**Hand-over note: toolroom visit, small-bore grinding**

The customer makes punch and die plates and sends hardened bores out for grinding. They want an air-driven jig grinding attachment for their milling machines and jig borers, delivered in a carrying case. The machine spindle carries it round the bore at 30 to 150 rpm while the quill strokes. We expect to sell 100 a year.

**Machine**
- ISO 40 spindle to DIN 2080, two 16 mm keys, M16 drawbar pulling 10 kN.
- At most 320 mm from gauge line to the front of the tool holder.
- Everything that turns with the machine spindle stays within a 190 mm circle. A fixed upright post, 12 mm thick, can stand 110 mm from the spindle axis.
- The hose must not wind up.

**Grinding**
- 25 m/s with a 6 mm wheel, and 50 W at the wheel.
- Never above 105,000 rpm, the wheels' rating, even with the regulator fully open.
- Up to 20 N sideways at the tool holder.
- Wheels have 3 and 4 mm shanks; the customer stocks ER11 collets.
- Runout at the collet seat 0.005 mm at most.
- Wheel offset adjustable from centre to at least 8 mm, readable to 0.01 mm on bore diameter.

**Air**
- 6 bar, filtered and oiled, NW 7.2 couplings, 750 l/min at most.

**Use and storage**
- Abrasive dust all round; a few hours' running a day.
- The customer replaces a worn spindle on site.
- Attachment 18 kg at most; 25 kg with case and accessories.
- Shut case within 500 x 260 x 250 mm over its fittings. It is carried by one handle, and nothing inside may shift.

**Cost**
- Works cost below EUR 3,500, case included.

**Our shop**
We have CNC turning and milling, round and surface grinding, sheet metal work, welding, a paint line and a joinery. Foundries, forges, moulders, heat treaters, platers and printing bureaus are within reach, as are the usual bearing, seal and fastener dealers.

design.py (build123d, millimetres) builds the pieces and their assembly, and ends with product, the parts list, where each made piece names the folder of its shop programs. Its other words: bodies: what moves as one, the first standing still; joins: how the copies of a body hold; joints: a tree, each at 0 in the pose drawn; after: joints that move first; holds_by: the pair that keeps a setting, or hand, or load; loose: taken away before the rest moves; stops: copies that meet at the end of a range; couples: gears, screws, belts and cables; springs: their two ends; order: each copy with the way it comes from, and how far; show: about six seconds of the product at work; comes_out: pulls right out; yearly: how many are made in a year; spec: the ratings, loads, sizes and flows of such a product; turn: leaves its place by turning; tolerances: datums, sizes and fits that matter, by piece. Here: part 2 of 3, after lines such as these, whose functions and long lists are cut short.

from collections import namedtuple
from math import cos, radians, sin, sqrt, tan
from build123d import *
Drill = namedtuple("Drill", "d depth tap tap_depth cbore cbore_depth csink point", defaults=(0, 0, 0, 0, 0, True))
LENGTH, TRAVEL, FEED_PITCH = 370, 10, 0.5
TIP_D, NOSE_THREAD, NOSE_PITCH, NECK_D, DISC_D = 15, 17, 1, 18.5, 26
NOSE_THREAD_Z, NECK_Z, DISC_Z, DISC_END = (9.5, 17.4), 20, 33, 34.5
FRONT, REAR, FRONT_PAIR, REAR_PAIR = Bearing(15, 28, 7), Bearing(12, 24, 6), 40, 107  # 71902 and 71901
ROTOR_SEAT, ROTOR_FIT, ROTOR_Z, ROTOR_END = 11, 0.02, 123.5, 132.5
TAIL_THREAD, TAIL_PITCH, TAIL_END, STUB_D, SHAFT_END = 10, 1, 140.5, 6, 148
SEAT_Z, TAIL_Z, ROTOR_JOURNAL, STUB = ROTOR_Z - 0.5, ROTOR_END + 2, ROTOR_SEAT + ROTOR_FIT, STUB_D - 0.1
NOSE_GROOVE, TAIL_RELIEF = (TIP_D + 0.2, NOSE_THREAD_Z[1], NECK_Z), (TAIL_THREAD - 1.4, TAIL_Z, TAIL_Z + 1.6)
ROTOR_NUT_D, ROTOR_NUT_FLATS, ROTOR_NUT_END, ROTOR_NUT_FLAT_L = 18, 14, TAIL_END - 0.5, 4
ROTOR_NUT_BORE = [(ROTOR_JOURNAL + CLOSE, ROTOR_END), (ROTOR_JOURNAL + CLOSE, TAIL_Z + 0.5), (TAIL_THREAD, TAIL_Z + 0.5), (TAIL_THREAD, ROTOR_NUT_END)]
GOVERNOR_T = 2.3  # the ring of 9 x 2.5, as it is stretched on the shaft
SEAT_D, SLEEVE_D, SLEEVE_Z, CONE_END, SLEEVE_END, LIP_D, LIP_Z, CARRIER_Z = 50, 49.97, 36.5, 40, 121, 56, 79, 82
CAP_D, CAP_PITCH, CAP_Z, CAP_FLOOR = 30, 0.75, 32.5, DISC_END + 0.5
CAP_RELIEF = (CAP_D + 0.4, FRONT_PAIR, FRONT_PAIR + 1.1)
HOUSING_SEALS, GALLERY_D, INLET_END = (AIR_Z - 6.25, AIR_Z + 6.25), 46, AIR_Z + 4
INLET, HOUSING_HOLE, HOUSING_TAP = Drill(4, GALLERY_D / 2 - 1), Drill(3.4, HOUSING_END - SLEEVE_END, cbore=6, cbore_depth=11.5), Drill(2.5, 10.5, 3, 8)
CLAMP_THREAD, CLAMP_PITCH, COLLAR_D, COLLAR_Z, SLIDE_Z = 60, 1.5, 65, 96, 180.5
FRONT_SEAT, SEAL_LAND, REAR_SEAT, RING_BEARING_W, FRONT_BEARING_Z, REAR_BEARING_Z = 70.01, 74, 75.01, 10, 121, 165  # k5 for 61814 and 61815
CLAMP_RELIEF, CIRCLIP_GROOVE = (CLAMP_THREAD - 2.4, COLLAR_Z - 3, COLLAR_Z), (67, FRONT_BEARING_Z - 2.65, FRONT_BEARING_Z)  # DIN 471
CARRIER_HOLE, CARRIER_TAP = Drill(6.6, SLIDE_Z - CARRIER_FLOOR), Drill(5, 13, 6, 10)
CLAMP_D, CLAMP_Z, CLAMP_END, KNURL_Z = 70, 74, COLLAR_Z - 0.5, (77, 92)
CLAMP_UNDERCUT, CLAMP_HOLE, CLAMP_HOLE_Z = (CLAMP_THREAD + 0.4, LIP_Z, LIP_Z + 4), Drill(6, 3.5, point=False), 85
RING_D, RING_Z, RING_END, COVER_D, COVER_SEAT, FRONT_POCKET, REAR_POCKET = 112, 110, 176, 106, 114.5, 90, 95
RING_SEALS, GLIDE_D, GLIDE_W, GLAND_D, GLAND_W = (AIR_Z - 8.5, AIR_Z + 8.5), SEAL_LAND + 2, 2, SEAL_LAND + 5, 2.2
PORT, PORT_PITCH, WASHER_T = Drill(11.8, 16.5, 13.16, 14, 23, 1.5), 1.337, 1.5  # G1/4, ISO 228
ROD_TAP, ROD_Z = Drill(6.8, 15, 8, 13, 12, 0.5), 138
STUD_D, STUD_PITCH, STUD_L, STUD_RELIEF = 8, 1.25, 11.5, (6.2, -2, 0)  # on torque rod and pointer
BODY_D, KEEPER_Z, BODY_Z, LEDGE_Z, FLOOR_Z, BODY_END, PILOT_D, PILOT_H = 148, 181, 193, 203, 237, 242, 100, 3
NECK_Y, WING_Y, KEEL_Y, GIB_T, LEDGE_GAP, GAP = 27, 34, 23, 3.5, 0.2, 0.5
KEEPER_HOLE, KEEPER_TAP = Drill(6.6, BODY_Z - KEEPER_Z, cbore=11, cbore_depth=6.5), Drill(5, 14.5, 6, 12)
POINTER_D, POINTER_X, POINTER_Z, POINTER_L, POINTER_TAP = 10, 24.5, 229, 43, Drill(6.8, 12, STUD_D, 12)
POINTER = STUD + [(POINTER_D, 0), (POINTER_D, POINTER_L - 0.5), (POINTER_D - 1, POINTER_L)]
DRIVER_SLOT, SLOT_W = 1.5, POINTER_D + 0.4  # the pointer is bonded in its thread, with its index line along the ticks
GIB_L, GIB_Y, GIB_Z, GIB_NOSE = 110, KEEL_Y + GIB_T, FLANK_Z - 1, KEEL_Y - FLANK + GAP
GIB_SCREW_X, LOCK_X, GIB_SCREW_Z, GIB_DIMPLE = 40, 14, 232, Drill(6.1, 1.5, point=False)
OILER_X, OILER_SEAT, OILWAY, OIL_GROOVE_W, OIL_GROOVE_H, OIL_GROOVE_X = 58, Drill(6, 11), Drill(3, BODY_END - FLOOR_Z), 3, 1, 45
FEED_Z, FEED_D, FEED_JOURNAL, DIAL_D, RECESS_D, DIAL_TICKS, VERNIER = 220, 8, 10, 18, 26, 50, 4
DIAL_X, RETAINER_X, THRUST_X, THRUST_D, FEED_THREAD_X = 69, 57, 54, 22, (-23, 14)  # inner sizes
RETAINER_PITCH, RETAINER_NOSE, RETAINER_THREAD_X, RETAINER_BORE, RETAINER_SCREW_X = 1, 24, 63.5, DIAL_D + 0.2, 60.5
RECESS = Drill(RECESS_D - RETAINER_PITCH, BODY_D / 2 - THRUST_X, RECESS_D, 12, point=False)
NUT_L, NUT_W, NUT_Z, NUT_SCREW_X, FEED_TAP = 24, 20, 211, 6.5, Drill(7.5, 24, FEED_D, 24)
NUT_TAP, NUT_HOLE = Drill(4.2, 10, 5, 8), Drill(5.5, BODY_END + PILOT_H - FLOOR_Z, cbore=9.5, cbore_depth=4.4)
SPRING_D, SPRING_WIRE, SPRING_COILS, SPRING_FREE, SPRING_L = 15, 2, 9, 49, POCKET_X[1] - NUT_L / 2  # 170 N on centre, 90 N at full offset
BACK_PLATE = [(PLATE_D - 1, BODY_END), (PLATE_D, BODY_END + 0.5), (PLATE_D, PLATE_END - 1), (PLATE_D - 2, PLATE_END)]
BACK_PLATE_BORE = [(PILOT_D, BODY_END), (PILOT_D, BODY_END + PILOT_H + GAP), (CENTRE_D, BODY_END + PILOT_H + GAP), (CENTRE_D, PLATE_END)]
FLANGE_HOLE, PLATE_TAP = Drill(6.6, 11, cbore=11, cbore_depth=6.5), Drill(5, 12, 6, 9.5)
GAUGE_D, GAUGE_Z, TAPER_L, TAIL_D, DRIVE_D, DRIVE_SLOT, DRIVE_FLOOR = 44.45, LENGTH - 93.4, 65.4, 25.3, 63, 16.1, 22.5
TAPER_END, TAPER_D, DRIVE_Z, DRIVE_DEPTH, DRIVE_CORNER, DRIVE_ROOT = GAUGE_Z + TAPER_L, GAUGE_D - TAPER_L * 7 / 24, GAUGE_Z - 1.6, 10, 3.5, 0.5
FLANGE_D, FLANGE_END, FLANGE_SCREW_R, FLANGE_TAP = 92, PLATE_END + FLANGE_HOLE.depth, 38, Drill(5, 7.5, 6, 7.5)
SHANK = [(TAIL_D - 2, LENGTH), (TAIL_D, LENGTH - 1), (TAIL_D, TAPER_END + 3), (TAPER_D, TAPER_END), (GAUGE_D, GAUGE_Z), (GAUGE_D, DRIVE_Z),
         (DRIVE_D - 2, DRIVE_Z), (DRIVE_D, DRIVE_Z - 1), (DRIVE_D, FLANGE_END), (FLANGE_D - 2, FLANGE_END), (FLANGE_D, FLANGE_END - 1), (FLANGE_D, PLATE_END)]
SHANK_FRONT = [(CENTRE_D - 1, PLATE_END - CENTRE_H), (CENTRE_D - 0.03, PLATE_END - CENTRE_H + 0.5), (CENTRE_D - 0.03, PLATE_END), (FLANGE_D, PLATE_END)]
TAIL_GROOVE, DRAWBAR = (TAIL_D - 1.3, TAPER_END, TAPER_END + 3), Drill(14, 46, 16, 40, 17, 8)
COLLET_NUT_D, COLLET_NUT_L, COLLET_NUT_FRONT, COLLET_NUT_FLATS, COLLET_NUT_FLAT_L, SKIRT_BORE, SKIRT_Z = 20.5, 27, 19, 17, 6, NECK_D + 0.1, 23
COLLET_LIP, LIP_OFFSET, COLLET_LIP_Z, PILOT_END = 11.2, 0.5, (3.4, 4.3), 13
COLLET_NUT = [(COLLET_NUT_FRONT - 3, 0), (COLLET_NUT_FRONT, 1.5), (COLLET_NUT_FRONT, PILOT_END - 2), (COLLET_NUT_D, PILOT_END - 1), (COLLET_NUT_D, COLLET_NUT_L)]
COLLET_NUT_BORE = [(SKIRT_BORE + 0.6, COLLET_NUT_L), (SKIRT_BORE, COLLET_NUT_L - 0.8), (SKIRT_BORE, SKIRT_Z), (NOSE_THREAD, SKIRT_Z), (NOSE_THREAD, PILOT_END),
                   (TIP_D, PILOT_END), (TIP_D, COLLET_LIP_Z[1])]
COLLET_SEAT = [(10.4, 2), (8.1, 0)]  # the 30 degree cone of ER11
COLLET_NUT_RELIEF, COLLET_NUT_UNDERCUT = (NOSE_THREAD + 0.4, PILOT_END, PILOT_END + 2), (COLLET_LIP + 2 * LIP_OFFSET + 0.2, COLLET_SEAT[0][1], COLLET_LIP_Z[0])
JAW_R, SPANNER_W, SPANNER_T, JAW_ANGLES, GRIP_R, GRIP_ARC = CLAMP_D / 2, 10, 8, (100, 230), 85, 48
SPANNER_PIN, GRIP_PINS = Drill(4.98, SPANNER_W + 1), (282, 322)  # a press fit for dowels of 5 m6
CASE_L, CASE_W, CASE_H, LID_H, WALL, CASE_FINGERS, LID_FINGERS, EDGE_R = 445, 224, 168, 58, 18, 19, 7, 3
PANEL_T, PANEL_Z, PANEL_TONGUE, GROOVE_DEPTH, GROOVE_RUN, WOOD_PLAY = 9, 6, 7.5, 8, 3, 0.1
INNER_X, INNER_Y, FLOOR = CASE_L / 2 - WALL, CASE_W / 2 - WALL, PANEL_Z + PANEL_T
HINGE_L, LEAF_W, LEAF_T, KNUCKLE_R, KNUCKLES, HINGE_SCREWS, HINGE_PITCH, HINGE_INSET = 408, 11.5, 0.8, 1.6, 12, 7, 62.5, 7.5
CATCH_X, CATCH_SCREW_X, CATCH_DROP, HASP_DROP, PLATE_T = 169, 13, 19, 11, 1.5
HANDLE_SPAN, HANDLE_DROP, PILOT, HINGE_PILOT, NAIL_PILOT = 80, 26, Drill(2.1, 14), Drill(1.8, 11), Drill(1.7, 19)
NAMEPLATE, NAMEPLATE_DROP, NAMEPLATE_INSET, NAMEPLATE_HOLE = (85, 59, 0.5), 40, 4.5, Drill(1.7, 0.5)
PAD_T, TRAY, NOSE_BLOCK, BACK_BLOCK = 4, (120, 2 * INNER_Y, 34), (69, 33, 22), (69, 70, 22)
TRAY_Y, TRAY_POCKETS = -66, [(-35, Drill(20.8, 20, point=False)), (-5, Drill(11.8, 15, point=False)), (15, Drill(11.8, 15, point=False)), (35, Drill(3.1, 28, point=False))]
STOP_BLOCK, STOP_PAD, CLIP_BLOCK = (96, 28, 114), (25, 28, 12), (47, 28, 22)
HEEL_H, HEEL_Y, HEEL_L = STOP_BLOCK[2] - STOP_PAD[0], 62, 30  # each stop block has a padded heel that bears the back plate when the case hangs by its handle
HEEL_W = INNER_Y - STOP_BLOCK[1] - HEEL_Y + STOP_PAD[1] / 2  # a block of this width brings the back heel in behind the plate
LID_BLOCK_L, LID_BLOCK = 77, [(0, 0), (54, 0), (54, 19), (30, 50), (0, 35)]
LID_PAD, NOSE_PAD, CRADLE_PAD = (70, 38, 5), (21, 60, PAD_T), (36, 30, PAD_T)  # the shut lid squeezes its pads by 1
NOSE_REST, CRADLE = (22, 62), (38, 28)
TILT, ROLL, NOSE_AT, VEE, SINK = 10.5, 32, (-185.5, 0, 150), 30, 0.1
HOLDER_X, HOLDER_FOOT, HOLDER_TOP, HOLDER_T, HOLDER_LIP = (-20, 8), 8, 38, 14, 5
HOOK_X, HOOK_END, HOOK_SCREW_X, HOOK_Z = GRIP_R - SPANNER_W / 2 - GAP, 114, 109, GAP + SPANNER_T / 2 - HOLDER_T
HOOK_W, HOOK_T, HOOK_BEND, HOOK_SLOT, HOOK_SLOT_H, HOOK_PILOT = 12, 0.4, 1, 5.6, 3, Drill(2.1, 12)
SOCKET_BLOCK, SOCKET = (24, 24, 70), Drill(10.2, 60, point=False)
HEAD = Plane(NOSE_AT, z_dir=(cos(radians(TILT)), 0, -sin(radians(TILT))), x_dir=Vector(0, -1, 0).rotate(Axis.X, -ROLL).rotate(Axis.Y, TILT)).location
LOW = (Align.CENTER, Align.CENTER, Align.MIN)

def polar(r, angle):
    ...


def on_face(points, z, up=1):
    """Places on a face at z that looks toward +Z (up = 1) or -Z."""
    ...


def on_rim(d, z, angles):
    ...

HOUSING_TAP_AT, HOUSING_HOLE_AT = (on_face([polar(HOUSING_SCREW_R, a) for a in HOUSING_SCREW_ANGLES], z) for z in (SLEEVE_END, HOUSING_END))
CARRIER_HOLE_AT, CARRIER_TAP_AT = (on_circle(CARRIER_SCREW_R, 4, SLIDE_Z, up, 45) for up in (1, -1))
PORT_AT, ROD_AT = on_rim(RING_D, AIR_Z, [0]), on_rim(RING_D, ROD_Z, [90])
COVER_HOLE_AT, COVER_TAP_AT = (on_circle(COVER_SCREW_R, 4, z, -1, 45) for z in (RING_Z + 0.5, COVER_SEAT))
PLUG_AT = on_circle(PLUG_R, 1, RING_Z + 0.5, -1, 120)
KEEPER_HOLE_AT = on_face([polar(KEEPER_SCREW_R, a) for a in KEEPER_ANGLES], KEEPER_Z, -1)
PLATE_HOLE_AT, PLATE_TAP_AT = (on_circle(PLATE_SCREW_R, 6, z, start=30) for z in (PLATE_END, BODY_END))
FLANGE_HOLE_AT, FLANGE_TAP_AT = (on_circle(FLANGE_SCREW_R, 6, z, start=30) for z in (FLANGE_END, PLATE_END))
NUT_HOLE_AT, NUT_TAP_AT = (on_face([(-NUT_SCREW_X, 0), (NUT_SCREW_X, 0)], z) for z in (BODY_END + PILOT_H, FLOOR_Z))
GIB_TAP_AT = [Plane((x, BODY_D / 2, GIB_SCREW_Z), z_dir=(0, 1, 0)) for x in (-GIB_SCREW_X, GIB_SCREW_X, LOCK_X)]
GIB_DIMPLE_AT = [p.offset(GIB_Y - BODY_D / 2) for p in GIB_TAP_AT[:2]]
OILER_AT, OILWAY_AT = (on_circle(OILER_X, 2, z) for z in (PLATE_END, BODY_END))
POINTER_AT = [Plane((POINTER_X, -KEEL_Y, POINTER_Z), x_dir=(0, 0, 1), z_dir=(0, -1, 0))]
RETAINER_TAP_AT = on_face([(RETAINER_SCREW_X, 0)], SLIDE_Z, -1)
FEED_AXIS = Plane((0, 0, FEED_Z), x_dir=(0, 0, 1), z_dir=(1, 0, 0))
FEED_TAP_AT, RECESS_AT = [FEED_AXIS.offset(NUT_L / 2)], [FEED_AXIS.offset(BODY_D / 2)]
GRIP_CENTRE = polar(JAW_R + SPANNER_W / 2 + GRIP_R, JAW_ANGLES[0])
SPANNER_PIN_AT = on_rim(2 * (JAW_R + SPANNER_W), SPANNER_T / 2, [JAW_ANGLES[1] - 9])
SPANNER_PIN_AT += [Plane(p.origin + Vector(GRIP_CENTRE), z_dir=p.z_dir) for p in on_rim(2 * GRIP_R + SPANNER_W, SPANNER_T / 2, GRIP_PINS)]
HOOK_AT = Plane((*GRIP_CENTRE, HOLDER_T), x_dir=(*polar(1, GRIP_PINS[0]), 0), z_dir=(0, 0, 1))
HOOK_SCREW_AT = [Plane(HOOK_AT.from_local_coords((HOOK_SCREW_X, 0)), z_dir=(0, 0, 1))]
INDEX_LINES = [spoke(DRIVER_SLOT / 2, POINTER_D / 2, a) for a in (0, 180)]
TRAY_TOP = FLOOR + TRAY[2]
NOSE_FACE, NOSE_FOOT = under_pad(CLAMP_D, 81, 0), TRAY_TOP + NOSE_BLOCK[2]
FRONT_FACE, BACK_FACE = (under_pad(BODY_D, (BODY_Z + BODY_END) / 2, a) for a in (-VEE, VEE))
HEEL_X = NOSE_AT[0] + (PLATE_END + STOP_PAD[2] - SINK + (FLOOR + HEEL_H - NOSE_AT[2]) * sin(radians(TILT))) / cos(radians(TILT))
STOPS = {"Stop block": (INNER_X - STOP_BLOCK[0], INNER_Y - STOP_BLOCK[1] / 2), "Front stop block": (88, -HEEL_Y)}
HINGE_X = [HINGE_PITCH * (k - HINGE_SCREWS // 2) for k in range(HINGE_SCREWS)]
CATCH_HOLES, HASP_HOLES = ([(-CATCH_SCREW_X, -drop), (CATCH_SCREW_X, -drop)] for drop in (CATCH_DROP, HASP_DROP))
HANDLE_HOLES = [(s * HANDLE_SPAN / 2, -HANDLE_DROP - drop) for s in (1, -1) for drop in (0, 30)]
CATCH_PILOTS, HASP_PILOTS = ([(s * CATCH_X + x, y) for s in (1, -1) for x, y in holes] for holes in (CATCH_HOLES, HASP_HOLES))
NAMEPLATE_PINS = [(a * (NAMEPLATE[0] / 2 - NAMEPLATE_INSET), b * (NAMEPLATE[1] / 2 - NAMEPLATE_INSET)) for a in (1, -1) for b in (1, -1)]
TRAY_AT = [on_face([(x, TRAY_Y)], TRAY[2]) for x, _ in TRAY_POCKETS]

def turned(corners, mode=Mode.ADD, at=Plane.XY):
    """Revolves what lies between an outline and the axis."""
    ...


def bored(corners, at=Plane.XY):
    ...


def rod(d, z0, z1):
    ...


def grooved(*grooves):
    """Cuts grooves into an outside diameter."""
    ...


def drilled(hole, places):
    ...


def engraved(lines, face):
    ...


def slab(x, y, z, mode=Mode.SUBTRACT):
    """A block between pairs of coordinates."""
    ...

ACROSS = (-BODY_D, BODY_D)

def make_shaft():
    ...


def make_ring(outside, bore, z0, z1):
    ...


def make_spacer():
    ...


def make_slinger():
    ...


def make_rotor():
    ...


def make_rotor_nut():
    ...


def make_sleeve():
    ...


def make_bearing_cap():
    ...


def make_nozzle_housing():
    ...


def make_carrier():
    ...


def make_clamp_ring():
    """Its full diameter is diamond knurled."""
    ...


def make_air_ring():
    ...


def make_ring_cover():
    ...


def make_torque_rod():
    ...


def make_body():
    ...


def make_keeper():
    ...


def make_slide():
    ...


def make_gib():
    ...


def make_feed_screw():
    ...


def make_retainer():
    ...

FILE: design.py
def make_feed_nut():
    with BuildPart() as part:
        slab((-NUT_L / 2, NUT_L / 2), (-NUT_W / 2, NUT_W / 2), (NUT_Z, FLOOR_Z), Mode.ADD)
        drilled(FEED_TAP, FEED_TAP_AT)
        drilled(NUT_TAP, NUT_TAP_AT)
    return part.part


def make_spring():
    return make_ring(SPRING_D, SPRING_D - 2 * SPRING_WIRE, 0, SPRING_L)


def make_pointer():
    with BuildPart() as part:
        turned(POINTER)
        grooved(STUD_RELIEF)
        slab((-DRIVER_SLOT / 2, DRIVER_SLOT / 2), ACROSS, (POINTER_L - DRIVER_SLOT, POINTER_L))
        engraved(INDEX_LINES, Plane.XY.offset(POINTER_L))
    return part.part


def make_back_plate():
    with BuildPart() as part:
        turned(BACK_PLATE)
        bored(BACK_PLATE_BORE)
        drilled(FLANGE_HOLE, PLATE_HOLE_AT)
        drilled(FLANGE_TAP, FLANGE_TAP_AT)
        drilled(OILER_SEAT, OILER_AT)
    return part.part


def make_shank():
    with BuildPart() as part:
        turned(SHANK + SHANK_FRONT[::-1])
        grooved(TAIL_GROOVE)
        drilled(DRAWBAR, on_face([(0, 0)], LENGTH))
        drilled(FLANGE_HOLE, FLANGE_HOLE_AT)
        for floor in on_rim(2 * DRIVE_FLOOR, DRIVE_Z, (0, 180)):
            with BuildPart(mode=Mode.SUBTRACT) as slot:
                with BuildSketch(floor):
                    RectangleRounded(2 * DRIVE_DEPTH, DRIVE_SLOT, DRIVE_CORNER)
                extrude(amount=DRIVE_D / 2)
                fillet(slot.faces().sort_by(Axis(floor.origin, floor.z_dir))[0].edges(), DRIVE_ROOT)
    return part.part


def make_collet_nut():
    with BuildPart() as part:
        turned(COLLET_NUT)
        bored(COLLET_NUT_BORE)
        bored(COLLET_SEAT)
        bored(rod(COLLET_LIP, *COLLET_LIP_Z), Plane((0, LIP_OFFSET, 0)))
        for groove in (COLLET_NUT_RELIEF, COLLET_NUT_UNDERCUT):
            bored(rod(*groove))
        for side in (1, -1):
            slab((side * COLLET_NUT_FLATS / 2, side * COLLET_NUT_D), ACROSS, (0, COLLET_NUT_FLAT_L))
    return part.part


def make_spanner():
    with BuildPart() as part:
        with BuildSketch():
            with BuildLine(mode=Mode.PRIVATE) as spine:
                CenterArc((0, 0), JAW_R + SPANNER_W / 2, JAW_ANGLES[0], JAW_ANGLES[1] - JAW_ANGLES[0])
                CenterArc(GRIP_CENTRE, GRIP_R, JAW_ANGLES[0] + 180, GRIP_ARC)
            SlotArc(spine.wire(), SPANNER_W)
        extrude(amount=SPANNER_T, dir=(0, 0, 1))
        drilled(SPANNER_PIN, SPANNER_PIN_AT)
    return part.part


def finger_gaps(height, fingers, is_end):
    """From and to of each gap of a finger joint; the end walls keep the finger at the rim."""
    pitch = height / fingers
    return [(height - (k + 1) * pitch - WOOD_PLAY / 2, height - k * pitch + WOOD_PLAY / 2) for k in range(is_end, fingers, 2)]


def hinge_pilots(height):
    return [Plane((x, height - KNUCKLE_R, WALL - HINGE_INSET), z_dir=(0, 1, 0)) for x in HINGE_X]


def nail_pilots(length, height):
    return [Plane((side * (length - WALL) / 2, height, WALL / 2), z_dir=(0, 1, 0)) for side in (1, -1)]


def make_wall(length, height, fingers, pilots=(), hinged=False):
    with BuildPart() as part:
        slab((-length / 2, length / 2), (0, height), (0, WALL), Mode.ADD)
        fillet(part.edges().filter_by(Axis.Y).group_by(Axis.Z)[-1], EDGE_R)
        for gap in finger_gaps(height, fingers, length == CASE_W):
            for side in (1, -1):
                slab((side * (length / 2 - WALL), side * length), gap, (0, WALL))
        with BuildSketch(), Locations((0, PANEL_Z + PANEL_T / 2)):
            RectangleRounded(length - 2 * (WALL - GROOVE_RUN), PANEL_T + WOOD_PLAY, GROOVE_RUN)
        extrude(amount=GROOVE_DEPTH, mode=Mode.SUBTRACT)
        drilled(PILOT, on_face([(x, height + y) for x, y in pilots], WALL))
        drilled(NAIL_PILOT, nail_pilots(length, height))
        if hinged:
            slab((-length, length), (height - KNUCKLE_R, height), (WALL - LEAF_W - GAP, WALL))
            drilled(HINGE_PILOT, hinge_pilots(height))
    return part.part


WALLS = {"Front wall": (CASE_L, CASE_H, CASE_FINGERS, CATCH_PILOTS), "Back wall": (CASE_L, CASE_H, CASE_FINGERS, (), True),
         "Handle wall": (CASE_W, CASE_H, CASE_FINGERS, HANDLE_HOLES), "End wall": (CASE_W, CASE_H, CASE_FINGERS),
         "Lid front": (CASE_L, LID_H, LID_FINGERS, HASP_PILOTS), "Lid back": (CASE_L, LID_H, LID_FINGERS, (), True),
         "Lid end": (CASE_W, LID_H, LID_FINGERS)}


def make_panel():
    with BuildPart() as part:
        with BuildSketch() as outline:
            Rectangle(2 * (INNER_X + PANEL_TONGUE), 2 * (INNER_Y + PANEL_TONGUE))
            chamfer(outline.vertices(), 2 * GROOVE_DEPTH)
        extrude(amount=PANEL_T)
    return part.part


def make_block(size, *holes):
    with BuildPart() as part:
        Box(*size, align=LOW)
        for hole, places in holes:
            drilled(hole, places)
    return part.part


def make_tray():
    return make_block(TRAY, *[(hole, at) for (_, hole), at in zip(TRAY_POCKETS, TRAY_AT)])


def make_clip_block():
    return make_block(CLIP_BLOCK, (PILOT, on_face([(0, 0)], CLIP_BLOCK[2])))


def make_socket_block():
    return make_block(SOCKET_BLOCK, (SOCKET, on_face([(0, 0)], SOCKET_BLOCK[2])))


def make_nameplate():
    return make_block(NAMEPLATE, (NAMEPLATE_HOLE, on_face(NAMEPLATE_PINS, NAMEPLATE[2])))


def make_rest(section, face, foot):
    """A post that stands at height foot and ends in the slanted face."""
    with BuildPart() as part:
        Box(*section, CASE_H, align=LOW)
        split(bisect_by=Plane((0, 0, face.origin.Z - foot), z_dir=face.z_dir), keep=Keep.BOTTOM)
    return part.part


RESTS = {"Nose rest": (NOSE_REST, NOSE_FACE, NOSE_FOOT), "Front cradle": (CRADLE, FRONT_FACE, FLOOR), "Back cradle": (CRADLE, BACK_FACE, FLOOR)}


def make_stop_block(x):
    """It stands at x in the case, and its heel reaches out from there."""
    length, thick, height = STOP_BLOCK
    with BuildPart() as part:
        with BuildSketch(Plane.XZ):
            Polygon((HEEL_X - x - HEEL_H * tan(radians(TILT)), 0), (length, 0), (length, height), (0, height), (0, HEEL_H), (HEEL_X - x, HEEL_H), align=None)
        extrude(amount=thick / 2, both=True)
    return part.part


def make_heel_block():
    """About the top edge of the heel's slope."""
    with BuildPart() as part:
        with BuildSketch(Plane.XZ):
            Polygon((-HEEL_H * tan(radians(TILT)), 0), (HEEL_L, 0), (HEEL_L, HEEL_H), (0, HEEL_H), align=None)
        extrude(amount=HEEL_W / 2, both=True)
    return part.part


def make_lid_block():
    with BuildPart() as part:
        with BuildSketch(Plane.YZ):
            Polygon(*LID_BLOCK, align=None)
        extrude(amount=LID_BLOCK_L / 2, both=True)
    return part.part


def make_spanner_holder():
    with BuildPart() as part:
        Cylinder(JAW_R, HOLDER_T - HOLDER_LIP, align=LOW)
        slab(HOLDER_X, (HOLDER_FOOT, HOLDER_TOP), (HOLDER_T - HOLDER_LIP, HOLDER_T), Mode.ADD)
        slab(HOLDER_X, (HOLDER_FOOT, HOLDER_TOP), (0, HOLDER_T), Mode.INTERSECT)
        drilled(HOOK_PILOT, HOOK_SCREW_AT)
    return part.part


def make_spanner_clip():
    """About the centre of the grip's curve; X runs from the hook to the screw."""
    with BuildPart() as part:
        with BuildSketch(Plane.XZ):
            Polygon((HOOK_X - HOOK_T, HOOK_Z), (HOOK_X, HOOK_Z), (HOOK_X, 0), (HOOK_END, 0), (HOOK_END, HOOK_T), (HOOK_X - HOOK_T, HOOK_T), align=None)
        extrude(amount=HOOK_W / 2, both=True)
        for corner, radius in ((-2, HOOK_BEND), (-1, HOOK_BEND + HOOK_T)):  # inside of the bend, then outside
            fillet(part.edges().filter_by(Axis.Y).sort_by(Axis((0, 0, 0), (-1, 0, 1)))[corner], radius)
        slab((HOOK_X - 1, HOOK_X + 1), (-HOOK_SLOT / 2, HOOK_SLOT / 2), (HOOK_Z - 1, HOOK_Z + HOOK_SLOT_H))
        drilled(Drill(3.2, HOOK_T), on_face([(HOOK_SCREW_X, 0)], HOOK_T))
    return part.part


# ---- Bought parts
def make_bearing(bore, outside, width):
    """Inner ring with the balls' track, and outer ring with a ridge that fills it."""
    race = bore + (outside - bore) / 3
    track = [(race, 0), (race, width / 4), (race - width / 4, width / 2), (race, 3 * width / 4), (race, width)]
    with BuildPart() as inner:
        turned(track)
        bored(rod(bore, 0, width))
    with BuildPart() as outer:
        turned(rod(outside, 0, width))
        bored([(d + 0.06, z) for d, z in track])
    return inner.part, outer.part


def make_o_ring(bore, cord):
    with BuildPart() as part:
        Torus((bore + cord) / 2, cord / 2)
    return part.part


def hexagon(across, z, depth, mode=Mode.SUBTRACT):
    with BuildSketch(Plane.XY.offset(z)) as section:
        RegularPolygon(across / 2, 6, major_radius=False)
    extrude(section.sketch, -depth, mode=mode)


def make_cap_screw(d, length):
    head, key = {3: (5.5, 2.5), 4: (7, 3), 5: (8.5, 4), 6: (10, 5)}[d]
    with BuildPart() as part:
        turned([(0.8 * d, -length), (d, 0.1 * d - length), (d, 0), (head, 0), (head, 0.9 * d), (head - 0.2 * d, d)])
        hexagon(key, d, 0.55 * d)
    return part.part


def make_set_screw(d, length):
    with BuildPart() as part:
        turned([(d - 1.2, -length), (d, 0.6 - length), (d, 0)])
        hexagon(d / 2, 0, 3)
    return part.part


def make_cover_screw():
    with BuildPart() as part:
        turned([(2.4, -10), (3, -9.7), (3, -1.86), (6.72, 0)])
        hexagon(2, 0, 1.3)
    return part.part


def make_wood_screw(d, length, pan=False):
    with BuildPart() as part:
        head = [(d, 0), (5.5, 0), (5.5, 1.4), (3.6, 2.4)] if pan else [(d, -d / 2), (2 * d, 0)]
        turned([(0.2, -length), (d, d - length), *head])
        for x, y in ((1.2, 0.3), (0.3, 1.2)):
            slab((-x, x), (-y, y), (head[-1][1] - 1, head[-1][1]))
    return part.part


def make_oiler():
    with BuildPart() as part:
        turned([(OILER_SEAT.d - 0.6, -7), (OILER_SEAT.d + 0.03, -6), (OILER_SEAT.d + 0.03, 0)])
        bored([(2.5, 0), (2.5, -0.8), (0, -0.2)])
    return part.part


def make_pin(outline):
    with BuildPart() as part:
        turned(outline)
    return part.part


def make_circlip():
    with BuildPart() as part:
        add(make_ring(CIRCLIP_GROOVE[0] + 11, CIRCLIP_GROOVE[0], -2.5, 0))
        slab((0, FRONT_SEAT), (-2, 2), (-2.5, 0))
    return part.part


def make_nipple():
    with BuildPart() as part:
        turned([(PORT.tap, WASHER_T - 9), (PORT.tap, WASHER_T), (12, WASHER_T), (12, 16), (9.5, 17), (9.5, 19.5), (12, 20.5), (12, 22), (10, 23), (10, 28)])
        hexagon(17, 8, 8 - WASHER_T, Mode.ADD)
        bored(rod(7.2, WASHER_T - 9, 28))
    return part.part


def make_collet(bore):
    with BuildPart() as part:
        turned([(7.7, 0), (11.5, 13.5), (9.5, 13.5), (9.5, 15.5), (11, 15.5), (8.1, 18)])
        bored(rod(bore, 0, 18))
        for turn, z in ((0, 3), (90, 3), (45, -3), (135, -3)):
            with Locations(Pos(0, 0, z) * Rot(0, 0, turn)):
                Box(12, 0.3, 18, align=LOW, mode=Mode.SUBTRACT)
    return part.part


def make_hinge_leaf(pinned):
    """About the pin; the leaf lies toward -Y."""
    step = HINGE_L / KNUCKLES
    with BuildPart() as part:
        slab((-HINGE_L / 2, HINGE_L / 2), (-LEAF_W, -KNUCKLE_R - 0.2), (-KNUCKLE_R, LEAF_T - KNUCKLE_R), Mode.ADD)
        for k in range(0, KNUCKLES, 2):
            span = (k * step - HINGE_L / 2 + 0.1, (k + 1) * step - HINGE_L / 2 - 0.1)
            turned(rod(2 * KNUCKLE_R, *span), at=Plane.YZ)
            slab(span, (-LEAF_W / 3, -KNUCKLE_R / 2), (-KNUCKLE_R, LEAF_T - KNUCKLE_R), Mode.ADD)
        turned(rod(KNUCKLE_R if pinned else KNUCKLE_R + 0.08, -HINGE_L / 2, HINGE_L / 2), Mode.ADD if pinned else Mode.SUBTRACT, Plane.YZ)
        drilled(Drill(2.6, LEAF_T, csink=4.1), on_face([(x, -HINGE_INSET) for x in HINGE_X], LEAF_T - KNUCKLE_R))
    return part.part


def plate(width, top, bottom, holes):
    """A fitting's plate; Y is 0 at the rim of its wall."""
    with BuildSketch() as outline, Locations((0, (top + bottom) / 2)):
        RectangleRounded(width, top - bottom, 4)
    extrude(outline.sketch, PLATE_T)
    drilled(Drill(3.2, PLATE_T), on_face(holes, PLATE_T))


def make_catch():
    with BuildPart() as part:
        plate(34, -0.5, -33, CATCH_HOLES)
        with BuildSketch(Plane.XY.offset(PLATE_T)), Locations((0, -16.5)):
            RectangleRounded(19, 28, 3)
        extrude(amount=6)
        slab((-8.5, 8.5), (-7, -2.5), (7, 10), Mode.ADD)
        slab((-8.5, 8.5), (-10, 0), (2, 4.5))
        turned(rod(7, 7, 8.5), at=Plane((0, -19, 0)))
        slab((-0.6, 0.6), (-21.5, -16.5), (6, 9))
    return part.part


def make_hasp():
    with BuildPart() as part:
        plate(34, -0.5, -18, HASP_HOLES)
        slab((-8, 8), (-8, -2), (PLATE_T, 2.6), Mode.ADD)
        slab((-8, 8), (-8, 7), (2.6, 3.8), Mode.ADD)
        slab((-5, 5), (1, 5), (2, 4))
    return part.part


def make_handle():
    with BuildPart() as part:
        plate(HANDLE_SPAN + 14, 7 - HANDLE_DROP, -37 - HANDLE_DROP, HANDLE_HOLES)
        with BuildSketch(Plane.XY.offset(PLATE_T)), Locations((0, -HANDLE_DROP - 30)):
            RectangleRounded(HANDLE_SPAN + 24, 50, 14)
            RectangleRounded(HANDLE_SPAN + 10, 36, 7, mode=Mode.SUBTRACT)
        extrude(amount=7)
        drilled(Drill(6, 7, point=False), on_face(HANDLE_HOLES, PLATE_T + 7))
    return part.part


def make_clip():
    half = [(4.5, 0), (4.5, 4), (7, 8), (7, 12), (4.2, 17), (7.5, 22), (6.8, 22), (3.5, 17), (6.4, 11.8), (6.4, 8.2), (3.9, 4.2), (3.9, 0.6)]
    with BuildPart() as part:
        with BuildSketch(Plane.YZ):
            Polygon(*half, *[(-y, z) for y, z in half[::-1]], align=None)
        extrude(amount=4.5, both=True)
        drilled(Drill(3.2, 0.6), on_face([(0, 0)], 0.6))
    return part.part


def make_wallet():
    with BuildPart() as part:
        Box(21, 100, 112, align=LOW)
        fillet(part.edges().filter_by(Axis.Y), 3)
        for x in (-1, 5):
            slab((x - 0.5, x + 0.5), ACROSS, (20, 112))
    return part.part


def seats(places, depth=0):
    return [HEAD * p.offset(-depth).location for p in places]


def along(z):
    return HEAD * Pos(0, 0, z)


def side(box, quarter, inner):
    """The place of a wall of the case or lid: 0 is the front, 2 the hinged one."""
    return box * Rot(0, 0, 90 * quarter) * Pos(0, -inner, 0) * Rot(90, 0, 0)


CASE, LID = Pos(0, 0, 0), Pos(0, CASE_W, CASE_H - LID_H) * Rot(0, 0, 180)
CARTRIDGE, RING_TURN, CLAMP_TURN = Rot(0, 0, 80), Rot(0, 0, 70), Rot(0, 0, 17)
FEED, NIPPLE = HEAD * FEED_AXIS.location, HEAD * RING_TURN * PORT_AT[0].offset(-PORT.cbore_depth).location
CATCHES, HASPS = ([side(box, 0, INNER_Y) * Pos(s * CATCH_X, h, WALL) for s in (1, -1)] for box, h in ((CASE, CASE_H), (LID, LID_H)))
HANDLE = side(CASE, 3, INNER_X) * Pos(0, CASE_H, WALL)
LABEL = side(CASE, 0, INNER_Y) * Pos(0, CASE_H - NAMEPLATE_DROP, WALL)
LEAVES = [Pos(0, CASE_W / 2, CASE_H) * Rot(0, 0, a) for a in (0, 180)]
TRAY_PLACE = Pos(TRAY[0] / 2 - INNER_X, 0, FLOOR)
STOWED = [TRAY_PLACE * Pos(x, TRAY_Y, TRAY[2] - hole.depth) for x, hole in TRAY_POCKETS]
STOP_PADS = [Pos(x + end, y, FLOOR + STOP_BLOCK[2] - STOP_PAD[0] / 2) * Rot(0, turn, 0) for (x, y), end, turn in zip(STOPS.values(), (0, STOP_BLOCK[0]), (-90, 90))]
STOP_PADS += [Pos(HEEL_X, y, FLOOR + HEEL_H) * Rot(0, TILT - 90, 0) * Pos(-STOP_PAD[0] / 2, 0, 0) for y in (HEEL_Y, -HEEL_Y)]
LID_BLOCKS = [LID * Pos(-16, 0, FLOOR) * Rot(0, 0, a) * Pos(0, -INNER_Y, 0) for a in (0, 180)]
LID_SLOPE = Plane((0, *[(a + b) / 2 for a, b in zip(*LID_BLOCK[2:4])]), x_dir=(1, 0, 0),
                  z_dir=(0, LID_BLOCK[3][1] - LID_BLOCK[2][1], LID_BLOCK[2][0] - LID_BLOCK[3][0])).location
CLIP_BLOCKS = [LID * Pos(x, -72, FLOOR) for x in (110, -124)]
SPANNER = Pos(4, INNER_Y, 88) * Rot(90, 0, 0)
SOCKET_PLACE = Pos(166, -27, FLOOR)

if __name__ == "__main__":
    wall = {name: make_wall(*sizes) for name, sizes in WALLS.items()}
    rest = {name: Pos(face.origin.X, face.origin.Y, foot) * make_rest(section, face, foot) for name, (section, face, foot) in RESTS.items()}
    stop = {name: Pos(x, y, FLOOR) * make_stop_block(x) for name, (x, y) in STOPS.items()}
    (nose_inner, nose_outer), (inner, outer) = make_bearing(*FRONT), make_bearing(*REAR)
    front_inner, front_outer = make_bearing(round(FRONT_SEAT), FRONT_POCKET, RING_BEARING_W)
    rear_inner, rear_outer = make_bearing(round(REAR_SEAT), REAR_POCKET, RING_BEARING_W)
    front_pair, rear_pair = ([along(z), along(z + size.w)] for z, size in ((FRONT_PAIR, FRONT), (REAR_PAIR, REAR)))
    keeper, panel, lid_block, clip_block, clip = make_keeper(), make_panel(), make_lid_block(), make_clip_block(), make_clip()
    stop_pad, lid_pad, cradle_pad = (make_block(size) for size in (STOP_PAD, LID_PAD, CRADLE_PAD))
    catch, hasp, hinge_screw, fitting_screw = make_catch(), make_hasp(), make_wood_screw(2.5, 12), make_wood_screw(2.9, 16, True)
    m3, m5, m6, m6_long = (make_cap_screw(*size) for size in ((3, 40), (5, 10), (6, 12), (6, 16)))
    gib_screw, jam_screw, cover_screw = make_set_screw(6, 10), make_set_screw(6, 6), make_cover_screw()
    rotary_seal, backing_ring, housing_seal, oiler = make_ring(GLIDE_D, SEAL_LAND - 0.08, -GLIDE_W / 2, GLIDE_W / 2), make_o_ring(GLIDE_D, 1.8), make_o_ring(46, 2), make_oiler()
    pin, nail = make_pin([(4, 0), (5, 0.5), (5, 11.5), (4, 12)]), make_pin([(0.2, -25), (2, -23), (2, -0.6), (3.5, -0.6), (3.5, 0)])
    plate_pin = make_pin([(0.2, -10), (1.4, -8.5), (1.4, 0), (3.2, 0), (2.6, 0.7), (1.2, 1)])
    assembly = Compound(children=[
        Pos(0, 0, PANEL_Z) * panel,  # Panel-1
        LID * Pos(0, 0, PANEL_Z) * panel,  # Panel-2
        side(CASE, 0, INNER_Y) * wall["Front wall"],  # Front wall-1
        side(CASE, 1, INNER_X) * wall["End wall"],  # End wall-1
        side(CASE, 2, INNER_Y) * wall["Back wall"],  # Back wall-1
        side(CASE, 3, INNER_X) * wall["Handle wall"],  # Handle wall-1
        side(LID, 0, INNER_Y) * wall["Lid front"],  # Lid front-1
        side(LID, 2, INNER_Y) * wall["Lid back"],  # Lid back-1
        *[side(LID, q, INNER_X) * wall["Lid end"] for q in (1, 3)],  # Lid end
        *[box * Pos(a * (INNER_X + WALL / 2), b * (INNER_Y + WALL / 2), h) * nail for box, h in ((CASE, CASE_H), (LID, LID_H)) for a in (1, -1) for b in (1, -1)],  # Corner nail
        TRAY_PLACE * make_tray(),  # Tray-1
        Pos(-137, -15, TRAY_TOP) * make_block(NOSE_BLOCK),  # Nose block-1
        Pos(-137, INNER_Y - BACK_BLOCK[1] / 2, TRAY_TOP) * make_block(BACK_BLOCK),  # Back block-1
        rest["Nose rest"],  # Nose rest-1
        rest["Front cradle"],  # Front cradle-1
        rest["Back cradle"],  # Back cradle-1
        NOSE_FACE.location * make_block(NOSE_PAD),  # Nose pad-1
        *[face.location * cradle_pad for face in (FRONT_FACE, BACK_FACE)],  # Cradle pad
        stop["Stop block"],  # Stop block-1
        stop["Front stop block"],  # Front stop block-1
        Pos(HEEL_X, INNER_Y - STOP_BLOCK[1] - HEEL_W / 2, FLOOR) * make_heel_block(),  # Heel block-1
        *[at * stop_pad for at in STOP_PADS],  # Stop pad
        *[at * lid_block for at in LID_BLOCKS],  # Lid block
        *[at * LID_SLOPE * lid_pad for at in LID_BLOCKS],  # Lid pad
        *[at * clip_block for at in CLIP_BLOCKS],  # Clip block
        *[at * Pos(0, 0, CLIP_BLOCK[2]) * clip for at in CLIP_BLOCKS],  # Tool clip
        LEAVES[0] * make_hinge_leaf(True),  # Case leaf-1
        LEAVES[1] * make_hinge_leaf(False),  # Lid leaf-1
        *[at * Pos(x, -HINGE_INSET, 1.25 - KNUCKLE_R) * hinge_screw for at in LEAVES for x in HINGE_X],  # Hinge screw
        *[at * catch for at in CATCHES],  # Catch
        *[at * hasp for at in HASPS],  # Hasp
        LABEL * make_nameplate(),  # Nameplate-1
        *[LABEL * Pos(x, y, NAMEPLATE[2]) * plate_pin for x, y in NAMEPLATE_PINS],  # Plate nail
        HANDLE * make_handle(),  # Handle-1
        *[at * Pos(x, y, PLATE_T) * fitting_screw for places, holes in ((CATCHES, CATCH_HOLES), ([HANDLE], HANDLE_HOLES), (HASPS, HASP_HOLES)) for at in places for x, y in holes],  # Fitting screw
        *[at * Pos(0, 0, CLIP_BLOCK[2] + 0.6) * fitting_screw for at in CLIP_BLOCKS],  # Fitting screw
        SPANNER * make_spanner_holder(),  # Spanner holder-1
        SPANNER * Pos(0, 0, GAP) * make_spanner(),  # Spanner-1
        *[SPANNER * Pos(0, 0, GAP) * p.offset(-SPANNER_W - 3).location * pin for p in SPANNER_PIN_AT],  # Spanner pin
        SPANNER * HOOK_AT.location * make_spanner_clip(),  # Spanner clip-1
        SPANNER * HOOK_SCREW_AT[0].offset(HOOK_T).location * make_wood_screw(2.9, 13, True),  # Clip screw-1
        STOWED[0] * Pos(0, 0, COLLET_NUT_L) * Rot(180, 0, 0) * make_collet_nut(),  # Collet nut-1
        STOWED[1] * make_collet(3),  # Collet 3 mm-1
        STOWED[2] * make_collet(4),  # Collet 4 mm-1
        STOWED[3] * make_pin([(3, 0), (3, 32), (6, 32), (6, 40)]),  # Grinding pin-1
        SOCKET_PLACE * make_socket_block(),  # Socket block-1
        SOCKET_PLACE * Pos(0, 0, SOCKET_BLOCK[2] - SOCKET.depth) * make_pin([(0.5, 0), (10, 6), (10, 99.5), (9, 100)]),  # Dresser-1
        Pos(INNER_X - 11, 14, FLOOR) * make_wallet(),  # Wallet-1
        HEAD * make_shank(),  # Shank-1
        HEAD * make_back_plate(),  # Back plate-1
        *[at * oiler for at in seats(OILER_AT)],  # Oiler
        HEAD * make_body(),  # Body-1
        *[at * m6 for at in seats(PLATE_HOLE_AT + FLANGE_HOLE_AT, FLANGE_HOLE.cbore_depth)],  # Flange screw
        *[HEAD * Rot(0, 0, a) * keeper for a in (0, 180)],  # Keeper
        *[HEAD * Rot(0, 0, a) * p.offset(-KEEPER_HOLE.cbore_depth).location * m6_long for a in (0, 180) for p in KEEPER_HOLE_AT],  # Keeper screw
        HEAD * make_gib(),  # Gib-1
        *[at * gib_screw for at in seats(GIB_DIMPLE_AT, GIB_DIMPLE.depth - 10)],  # Gib screw
        *[at * jam_screw for at in seats(GIB_DIMPLE_AT, GIB_DIMPLE.depth - 16)],  # Jam screw
        seats(GIB_TAP_AT, BODY_D / 2 - GIB_Y - 20)[2] * make_cap_screw(6, 20),  # Lock screw-1
        HEAD * make_feed_nut(),  # Feed nut-1
        *[at * m5 for at in seats(NUT_HOLE_AT, NUT_HOLE.cbore_depth)],  # Nut screw
        HEAD * make_slide(),  # Slide-1
        FEED * make_feed_screw(),  # Feed screw-1
        FEED * Pos(0, 0, NUT_L / 2) * make_spring(),  # Backlash spring-1
        FEED * make_retainer(),  # Retainer-1
        seats(RETAINER_TAP_AT, FEED_Z - RETAINER_NOSE / 2 - SLIDE_Z - 16)[0] * make_set_screw(5, 16),  # Retainer screw-1
        seats(POINTER_AT)[0] * make_pointer(),  # Pointer-1
        HEAD * make_carrier(),  # Carrier-1
        *[at * m6_long for at in seats(CARRIER_TAP_AT, -CARRIER_HOLE.depth)],  # Carrier screw
        along(FRONT_BEARING_Z) * front_inner,  # Front ring bearing inner-1
        along(FRONT_BEARING_Z) * front_outer,  # Front ring bearing outer-1
        along(REAR_BEARING_Z) * rear_inner,  # Rear ring bearing inner-1
        along(REAR_BEARING_Z) * rear_outer,  # Rear ring bearing outer-1
        along(FRONT_BEARING_Z) * make_circlip(),  # Circlip-1
        HEAD * RING_TURN * make_air_ring(),  # Air ring-1
        *[along(z) * rotary_seal for z in RING_SEALS],  # Rotary seal
        *[along(z) * backing_ring for z in RING_SEALS],  # Backing ring
        HEAD * RING_TURN * make_ring_cover(),  # Ring cover-1
        *[HEAD * RING_TURN * p.offset(-0.04).location * cover_screw for p in COVER_HOLE_AT],  # Cover screw
        HEAD * RING_TURN * PLUG_AT[0].location * make_cap_screw(5, 6),  # Grease plug-1
        NIPPLE * make_ring(18, PORT.tap + 0.1, 0, WASHER_T),  # Sealing washer-1
        NIPPLE * make_nipple(),  # Hose nipple-1
        HEAD * RING_TURN * ROD_AT[0].offset(-ROD_TAP.cbore_depth).location * make_torque_rod(),  # Torque rod-1
        HEAD * CLAMP_TURN * make_clamp_ring(),  # Clamp ring-1
        HEAD * CARTRIDGE * make_sleeve(),  # Sleeve-1
        HEAD * CARTRIDGE * make_bearing_cap(),  # Bearing cap-1
        HEAD * CARTRIDGE * make_nozzle_housing(),  # Nozzle housing-1
        *[HEAD * CARTRIDGE * p.offset(-HOUSING_HOLE.cbore_depth).location * m3 for p in HOUSING_HOLE_AT],  # Housing screw
        *[along(z) * housing_seal for z in HOUSING_SEALS],  # Housing seal
        HEAD * make_shaft(),  # Shaft-1
        along((NOSE_THREAD_Z[1] + NECK_Z) / 2) * make_o_ring(TIP_D, 2),  # Nose ring-1
        *[at * nose_inner for at in front_pair],  # Nose bearing inner
        *[at * nose_outer for at in front_pair],  # Nose bearing outer
        *[at * inner for at in rear_pair],  # Spindle bearing inner
        *[at * outer for at in rear_pair],  # Spindle bearing outer
        HEAD * make_spacer(),  # Spacer-1
        HEAD * make_slinger(),  # Slinger-1

        along(ROTOR_Z) * make_ring(ROTOR_JOURNAL + 2 * GOVERNOR_T, ROTOR_JOURNAL, 0, GOVERNOR_T),  # Governor ring-1
        HEAD * make_rotor(),  # Rotor-1
        HEAD * make_rotor_nut(),  # Rotor nut-1
    ])


def point(x, y, z):
    """A point of the head, in the case."""
    return list((HEAD * Pos(x, y, z)).position)


def way(x, y, z):
    return list((HEAD * Pos(x, y, z)).position - HEAD.position)


def made(material, finish, *names):
    return {name: {"folder": name.lower().replace(" ", "_"), "material": material, "finish": finish} for name in names}


def copies(name, *numbers):
    return [f"{name}-{k}" for k in range(numbers[0] if numbers[1:] else 1, numbers[-1] + 1)]


def one(*names):
    return [f"{name}-1" for name in names]


def put(what, source=None, travel=60, **how):
    return {"put": [what] if isinstance(what, str) else what, **({"from": list(source), "travel": travel} if source else {}), **how}


def group(name, steps, source, travel):
    return [{"group": name, "steps": steps}, put("@" + name, source, travel)]


def thread(male, d, pitch, z0, z1):
    return {"male": male, "d": d, "pitch": pitch, "from": [0, 0, z0], "to": [0, 0, z1]}


def tapped(hole, pitch, place):
    return {"male": False, "d": hole.tap, "pitch": pitch, "from": list(place.origin), "to": list(place.offset(-hole.tap_depth).origin)}


def bearing(name, kind):
    return {f"{name} {ring}": {"bought": kind, "material": "bearing steel 100Cr6", "finish": "steel"} for ring in ("inner", "outer")}


def rings(name, k=1):
    return [f"{name} inner-{k}", f"{name} outer-{k}"]


UP, AFT, FORE, OUT, GIB_SIDE = [0, 0, 1], way(0, 0, 1), way(0, 0, -1), way(1, 0, 0), way(0, 1, 0)
RADIAL = [way(*polar(1, RING_TURN.orientation.Z + a), 0) for a in (0, 90)]
STEEL, NITRIDING, ALUMINIUM, BLACK, VARNISH = "alloy steel 42CrMo4", "nitriding steel 31CrMoV9", "aluminium 6061-T6", "blackened steel", "beech"
LIFT, CLEAR, LOCK_TURNS = 220, 400, 15

pieces = {
    **made("case-hardening steel 16MnCr5", "steel", "Shank"),
    **made(NITRIDING, "steel", "Shaft", "Sleeve", "Carrier"),
    **made(NITRIDING, BLACK, "Slide"),
    **made(STEEL, BLACK, "Body", "Back plate", "Keeper", "Feed screw", "Retainer", "Pointer", "Clamp ring", "Collet nut", "Torque rod", "Spanner"),
    **made(STEEL, "steel", "Bearing cap", "Spacer", "Slinger", "Rotor nut"),
    **made(ALUMINIUM, "#b4b2ac anodised aluminium", "Air ring"),
    **made(ALUMINIUM, "#d0d0d0 anodised aluminium", "Ring cover", "Nozzle housing"),
    **made(ALUMINIUM, "aluminium", "Rotor"),
    **made("aluminium 5052-H32", "#1565b0 paint", "Nameplate"),
    **made("brass C360", "brass", "Gib"),
    **made("bronze CuSn12", "bronze", "Feed nut"),
    **made("spring steel", "steel", "Backlash spring", "Spanner clip"),
    **made("beech", VARNISH, *WALLS, *RESTS, *STOPS, "Heel block", "Tray", "Nose block", "Back block", "Lid block", "Clip block", "Socket block"),
    **made("beech", "black paint", "Spanner holder"),
    **made("plywood", VARNISH, "Panel"),
    **made("rubber NBR", "black rubber", "Nose pad", "Cradle pad", "Stop pad", "Lid pad"),
    **bearing("Nose bearing", "angular contact bearing 71902 C, 15 x 28 x 7, high-speed P4, ceramic balls, open for oil mist, matched for 12 N preload as mounted"),
    **bearing("Spindle bearing", "angular contact bearing 71901 C, 12 x 24 x 6, high-speed P4, ceramic balls, open for oil mist, matched for 12 N preload as mounted"),
    **bearing("Front ring bearing", "ball bearing 61814-2RS, 70 x 90 x 10"),
    **bearing("Rear ring bearing", "ball bearing 61815-2RS, 75 x 95 x 10"),
    **{name: {"bought": size, "finish": BLACK} for name, size in {
        "Flange screw": "ISO4762 M6x12", "Carrier screw": "ISO4762 M6x16", "Lock screw": "ISO4762 M6x20", "Nut screw": "ISO4762 M5x10",
        "Housing screw": "ISO4762 M3x40", "Grease plug": "ISO4762 M5x6", "Gib screw": "ISO4026 M6x10", "Jam screw": "ISO4026 M6x6",
        "Retainer screw": "ISO4026 M5x16", "Fitting screw": "TAPPING 2.9x16", "Clip screw": "TAPPING 2.9x13"}.items()},
    **{name: {"bought": size} for name, size in {
        "Keeper screw": "ISO4762 M6x16", "Cover screw": "ISO10642 M3x10", "Spanner pin": "ISO2338 5x12",
        "Hinge screw": "WOOD 2.5x12", "Backing ring": "ORING 76x1.8", "Housing seal": "ORING 46x2", "Nose ring": "ORING 15x2"}.items()},
    **{name: {"bought": kind, "material": "steel", "finish": finish} for name, (kind, finish) in {
        "Case leaf": ("piano hinge 23 x 408", "nickel"), "Lid leaf": ("piano hinge 23 x 408", "nickel"), "Catch": ("case lock 34 x 33", "nickel"),
        "Hasp": ("hasp of the case lock", "nickel"), "Handle": ("drop handle 104", "black paint"), "Tool clip": ("spring tool clip 13", "nickel"),
        "Corner nail": ("nail 2 x 25", "brass"), "Plate nail": ("round head nail 1.4 x 10", BLACK),
        "Collet 3 mm": ("collet ER11, 3 mm", "steel"), "Collet 4 mm": ("collet ER11, 4 mm", "steel"),
        "Grinding pin": ("CBN grinding pin 6 x 8, shank 3", "steel"), "Dresser": ("single point diamond dresser 10 x 100", "steel")}.items()},
    "Rotary seal": {"bought": "rotary glide ring 74 x 76 x 2, carbon-filled PTFE", "material": "PTFE", "finish": "black plastic", "flexible": True},
    "Governor ring": {"bought": "square-section ring 9 x 2.5, NBR 90 Shore A", "material": "rubber NBR", "finish": "black rubber"},
    "Oiler": {"bought": "ball oiler DIN 3410 F, 6 x 7", "material": "brass", "finish": "brass"},
    "Circlip": {"bought": "circlip DIN 471 70 x 2.5", "material": "spring steel", "finish": BLACK, "flexible": True},
    "Hose nipple": {"bought": "coupling plug NW 7.2, G1/4", "material": "brass", "finish": "nickel",
                    "threads": [thread(True, PORT.tap, PORT_PITCH, WASHER_T, WASHER_T - 9)]},
    "Sealing washer": {"bought": "sealing washer G1/4, 13.2 x 18 x 1.5", "material": "copper", "finish": "copper"},
    "Wallet": {"bought": "document wallet", "material": "PVC", "finish": "#f04a10 plastic", "grams": 60, "prop": True},
}
for name, threads in {
        "Clamp ring": [thread(False, CLAMP_THREAD, CLAMP_PITCH, CLAMP_UNDERCUT[2], CLAMP_END)],
        "Carrier": [thread(True, CLAMP_THREAD, CLAMP_PITCH, CARRIER_Z, CLAMP_RELIEF[1])],
        "Bearing cap": [thread(True, CAP_D, CAP_PITCH, SLEEVE_Z, FRONT_PAIR)],
        "Sleeve": [thread(False, CAP_D, CAP_PITCH, SLEEVE_Z, CAP_RELIEF[1])],
        "Shaft": [thread(True, TAIL_THREAD, TAIL_PITCH, TAIL_RELIEF[2], TAIL_END)],
        "Rotor nut": [thread(False, TAIL_THREAD, TAIL_PITCH, ROTOR_NUT_BORE[2][1], ROTOR_NUT_END)],
        "Feed screw": [thread(True, FEED_D, FEED_PITCH, *FEED_THREAD_X)],
        "Feed nut": [tapped(FEED_TAP, FEED_PITCH, *FEED_TAP_AT)],
        "Retainer": [thread(True, RECESS_D, RETAINER_PITCH, RETAINER_THREAD_X, DIAL_X)],
        "Pointer": [thread(True, STUD_D, STUD_PITCH, -STUD_L, STUD_RELIEF[1])],
        "Torque rod": [thread(True, STUD_D, STUD_PITCH, -STUD_L, STUD_RELIEF[1])],
        "Slide": [tapped(POINTER_TAP, STUD_PITCH, *POINTER_AT), tapped(RECESS, RETAINER_PITCH, *RECESS_AT)],
        "Air ring": [tapped(ROD_TAP, STUD_PITCH, *ROD_AT)]}.items():
    pieces[name]["threads"] = threads


def box_steps(panel, front, back, ends, toward, nails):
    return [put(panel), put(front, [0, toward, 0]), put(back, [0, -toward, 0]), put(ends[0], [-toward, 0, 0]), put(ends[1], [toward, 0, 0]), put(nails, UP)]


# Bearings are warmed and pushed on by their inner rings. All that spins is balanced piece by piece; the maker also trims it as one before the housing goes on
shaft = [put("Shaft-1"), put("Bearing cap-1", AFT, 130), put(rings("Nose bearing", 1), AFT, 130), put(rings("Nose bearing", 2), AFT, 130), put("Spacer-1", AFT, 130)]
cartridge = [
    put("Sleeve-1"), *group("shaft", shaft, FORE, 130), put(rings("Spindle bearing", 1), AFT), put(rings("Spindle bearing", 2), AFT),
    put("Slinger-1", AFT), put("Governor ring-1", AFT), put("Rotor-1", AFT), put("Rotor nut-1", AFT),
    put("Nozzle housing-1", AFT), put(copies("Housing screw", 4), AFT), put("Housing seal-1", AFT), put("Housing seal-2", AFT), put("Nose ring-1", FORE)]
slide = [
    put("Slide-1"), put("Feed nut-1", AFT), put("Backlash spring-1", AFT), put("Feed screw-1", OUT, 110), put("Retainer-1", OUT), put("Retainer screw-1", FORE)]
air_ring = [
    put("Carrier-1"), put(rings("Rear ring bearing"), FORE, 110),
    *group("ring", [put("Air ring-1"), put("Backing ring-1", FORE), put("Rotary seal-1", FORE), put("Backing ring-2", AFT), put("Rotary seal-2", AFT)], FORE, 110),
    put(rings("Front ring bearing"), FORE), put("Circlip-1", FORE), put("Ring cover-1", FORE),
    put(copies("Cover screw", 4) + one("Grease plug"), FORE)]
head = [
    put("Body-1"), *group("slide", slide, FORE, 70), put("Gib-1", OUT, 140), put(copies("Keeper", 2), FORE), put(copies("Keeper screw", 6), FORE),
    put(copies("Gib screw", 2) + one("Lock screw"), GIB_SIDE), put(copies("Jam screw", 2), GIB_SIDE), put(copies("Nut screw", 2), AFT), put("Pointer-1", way(0, -1, 0), 70),
    put("Back plate-1", AFT), put(copies("Flange screw", 6) + copies("Oiler", 2), AFT), put("Shank-1", AFT), put(copies("Flange screw", 7, 12), AFT, 120),
    *group("air ring", air_ring, FORE, 30), put(copies("Carrier screw", 4), FORE, 120),
    *group("cartridge", cartridge, FORE, 110), put("Clamp ring-1", FORE, 110), put("Sealing washer-1", RADIAL[0]),
    put("Hose nipple-1", RADIAL[0]), put("Torque rod-1", RADIAL[1])]
lid = [
    *box_steps("Panel-2", "Lid front-1", "Lid back-1", copies("Lid end", 2), 1, copies("Corner nail", 5, 8)),
    put(copies("Lid block", 2) + copies("Clip block", 2), UP), put(copies("Lid pad", 2) + copies("Tool clip", 2), UP), put(copies("Fitting screw", 13, 14), UP),
    put(copies("Hasp", 2), [0, 1, 0]), put(copies("Fitting screw", 9, 12), [0, 1, 0])]

product = {
    "name": "Pneumatic jig grinding head, ISO 40, in its case",
    "yearly": 100,
    "pieces": pieces,
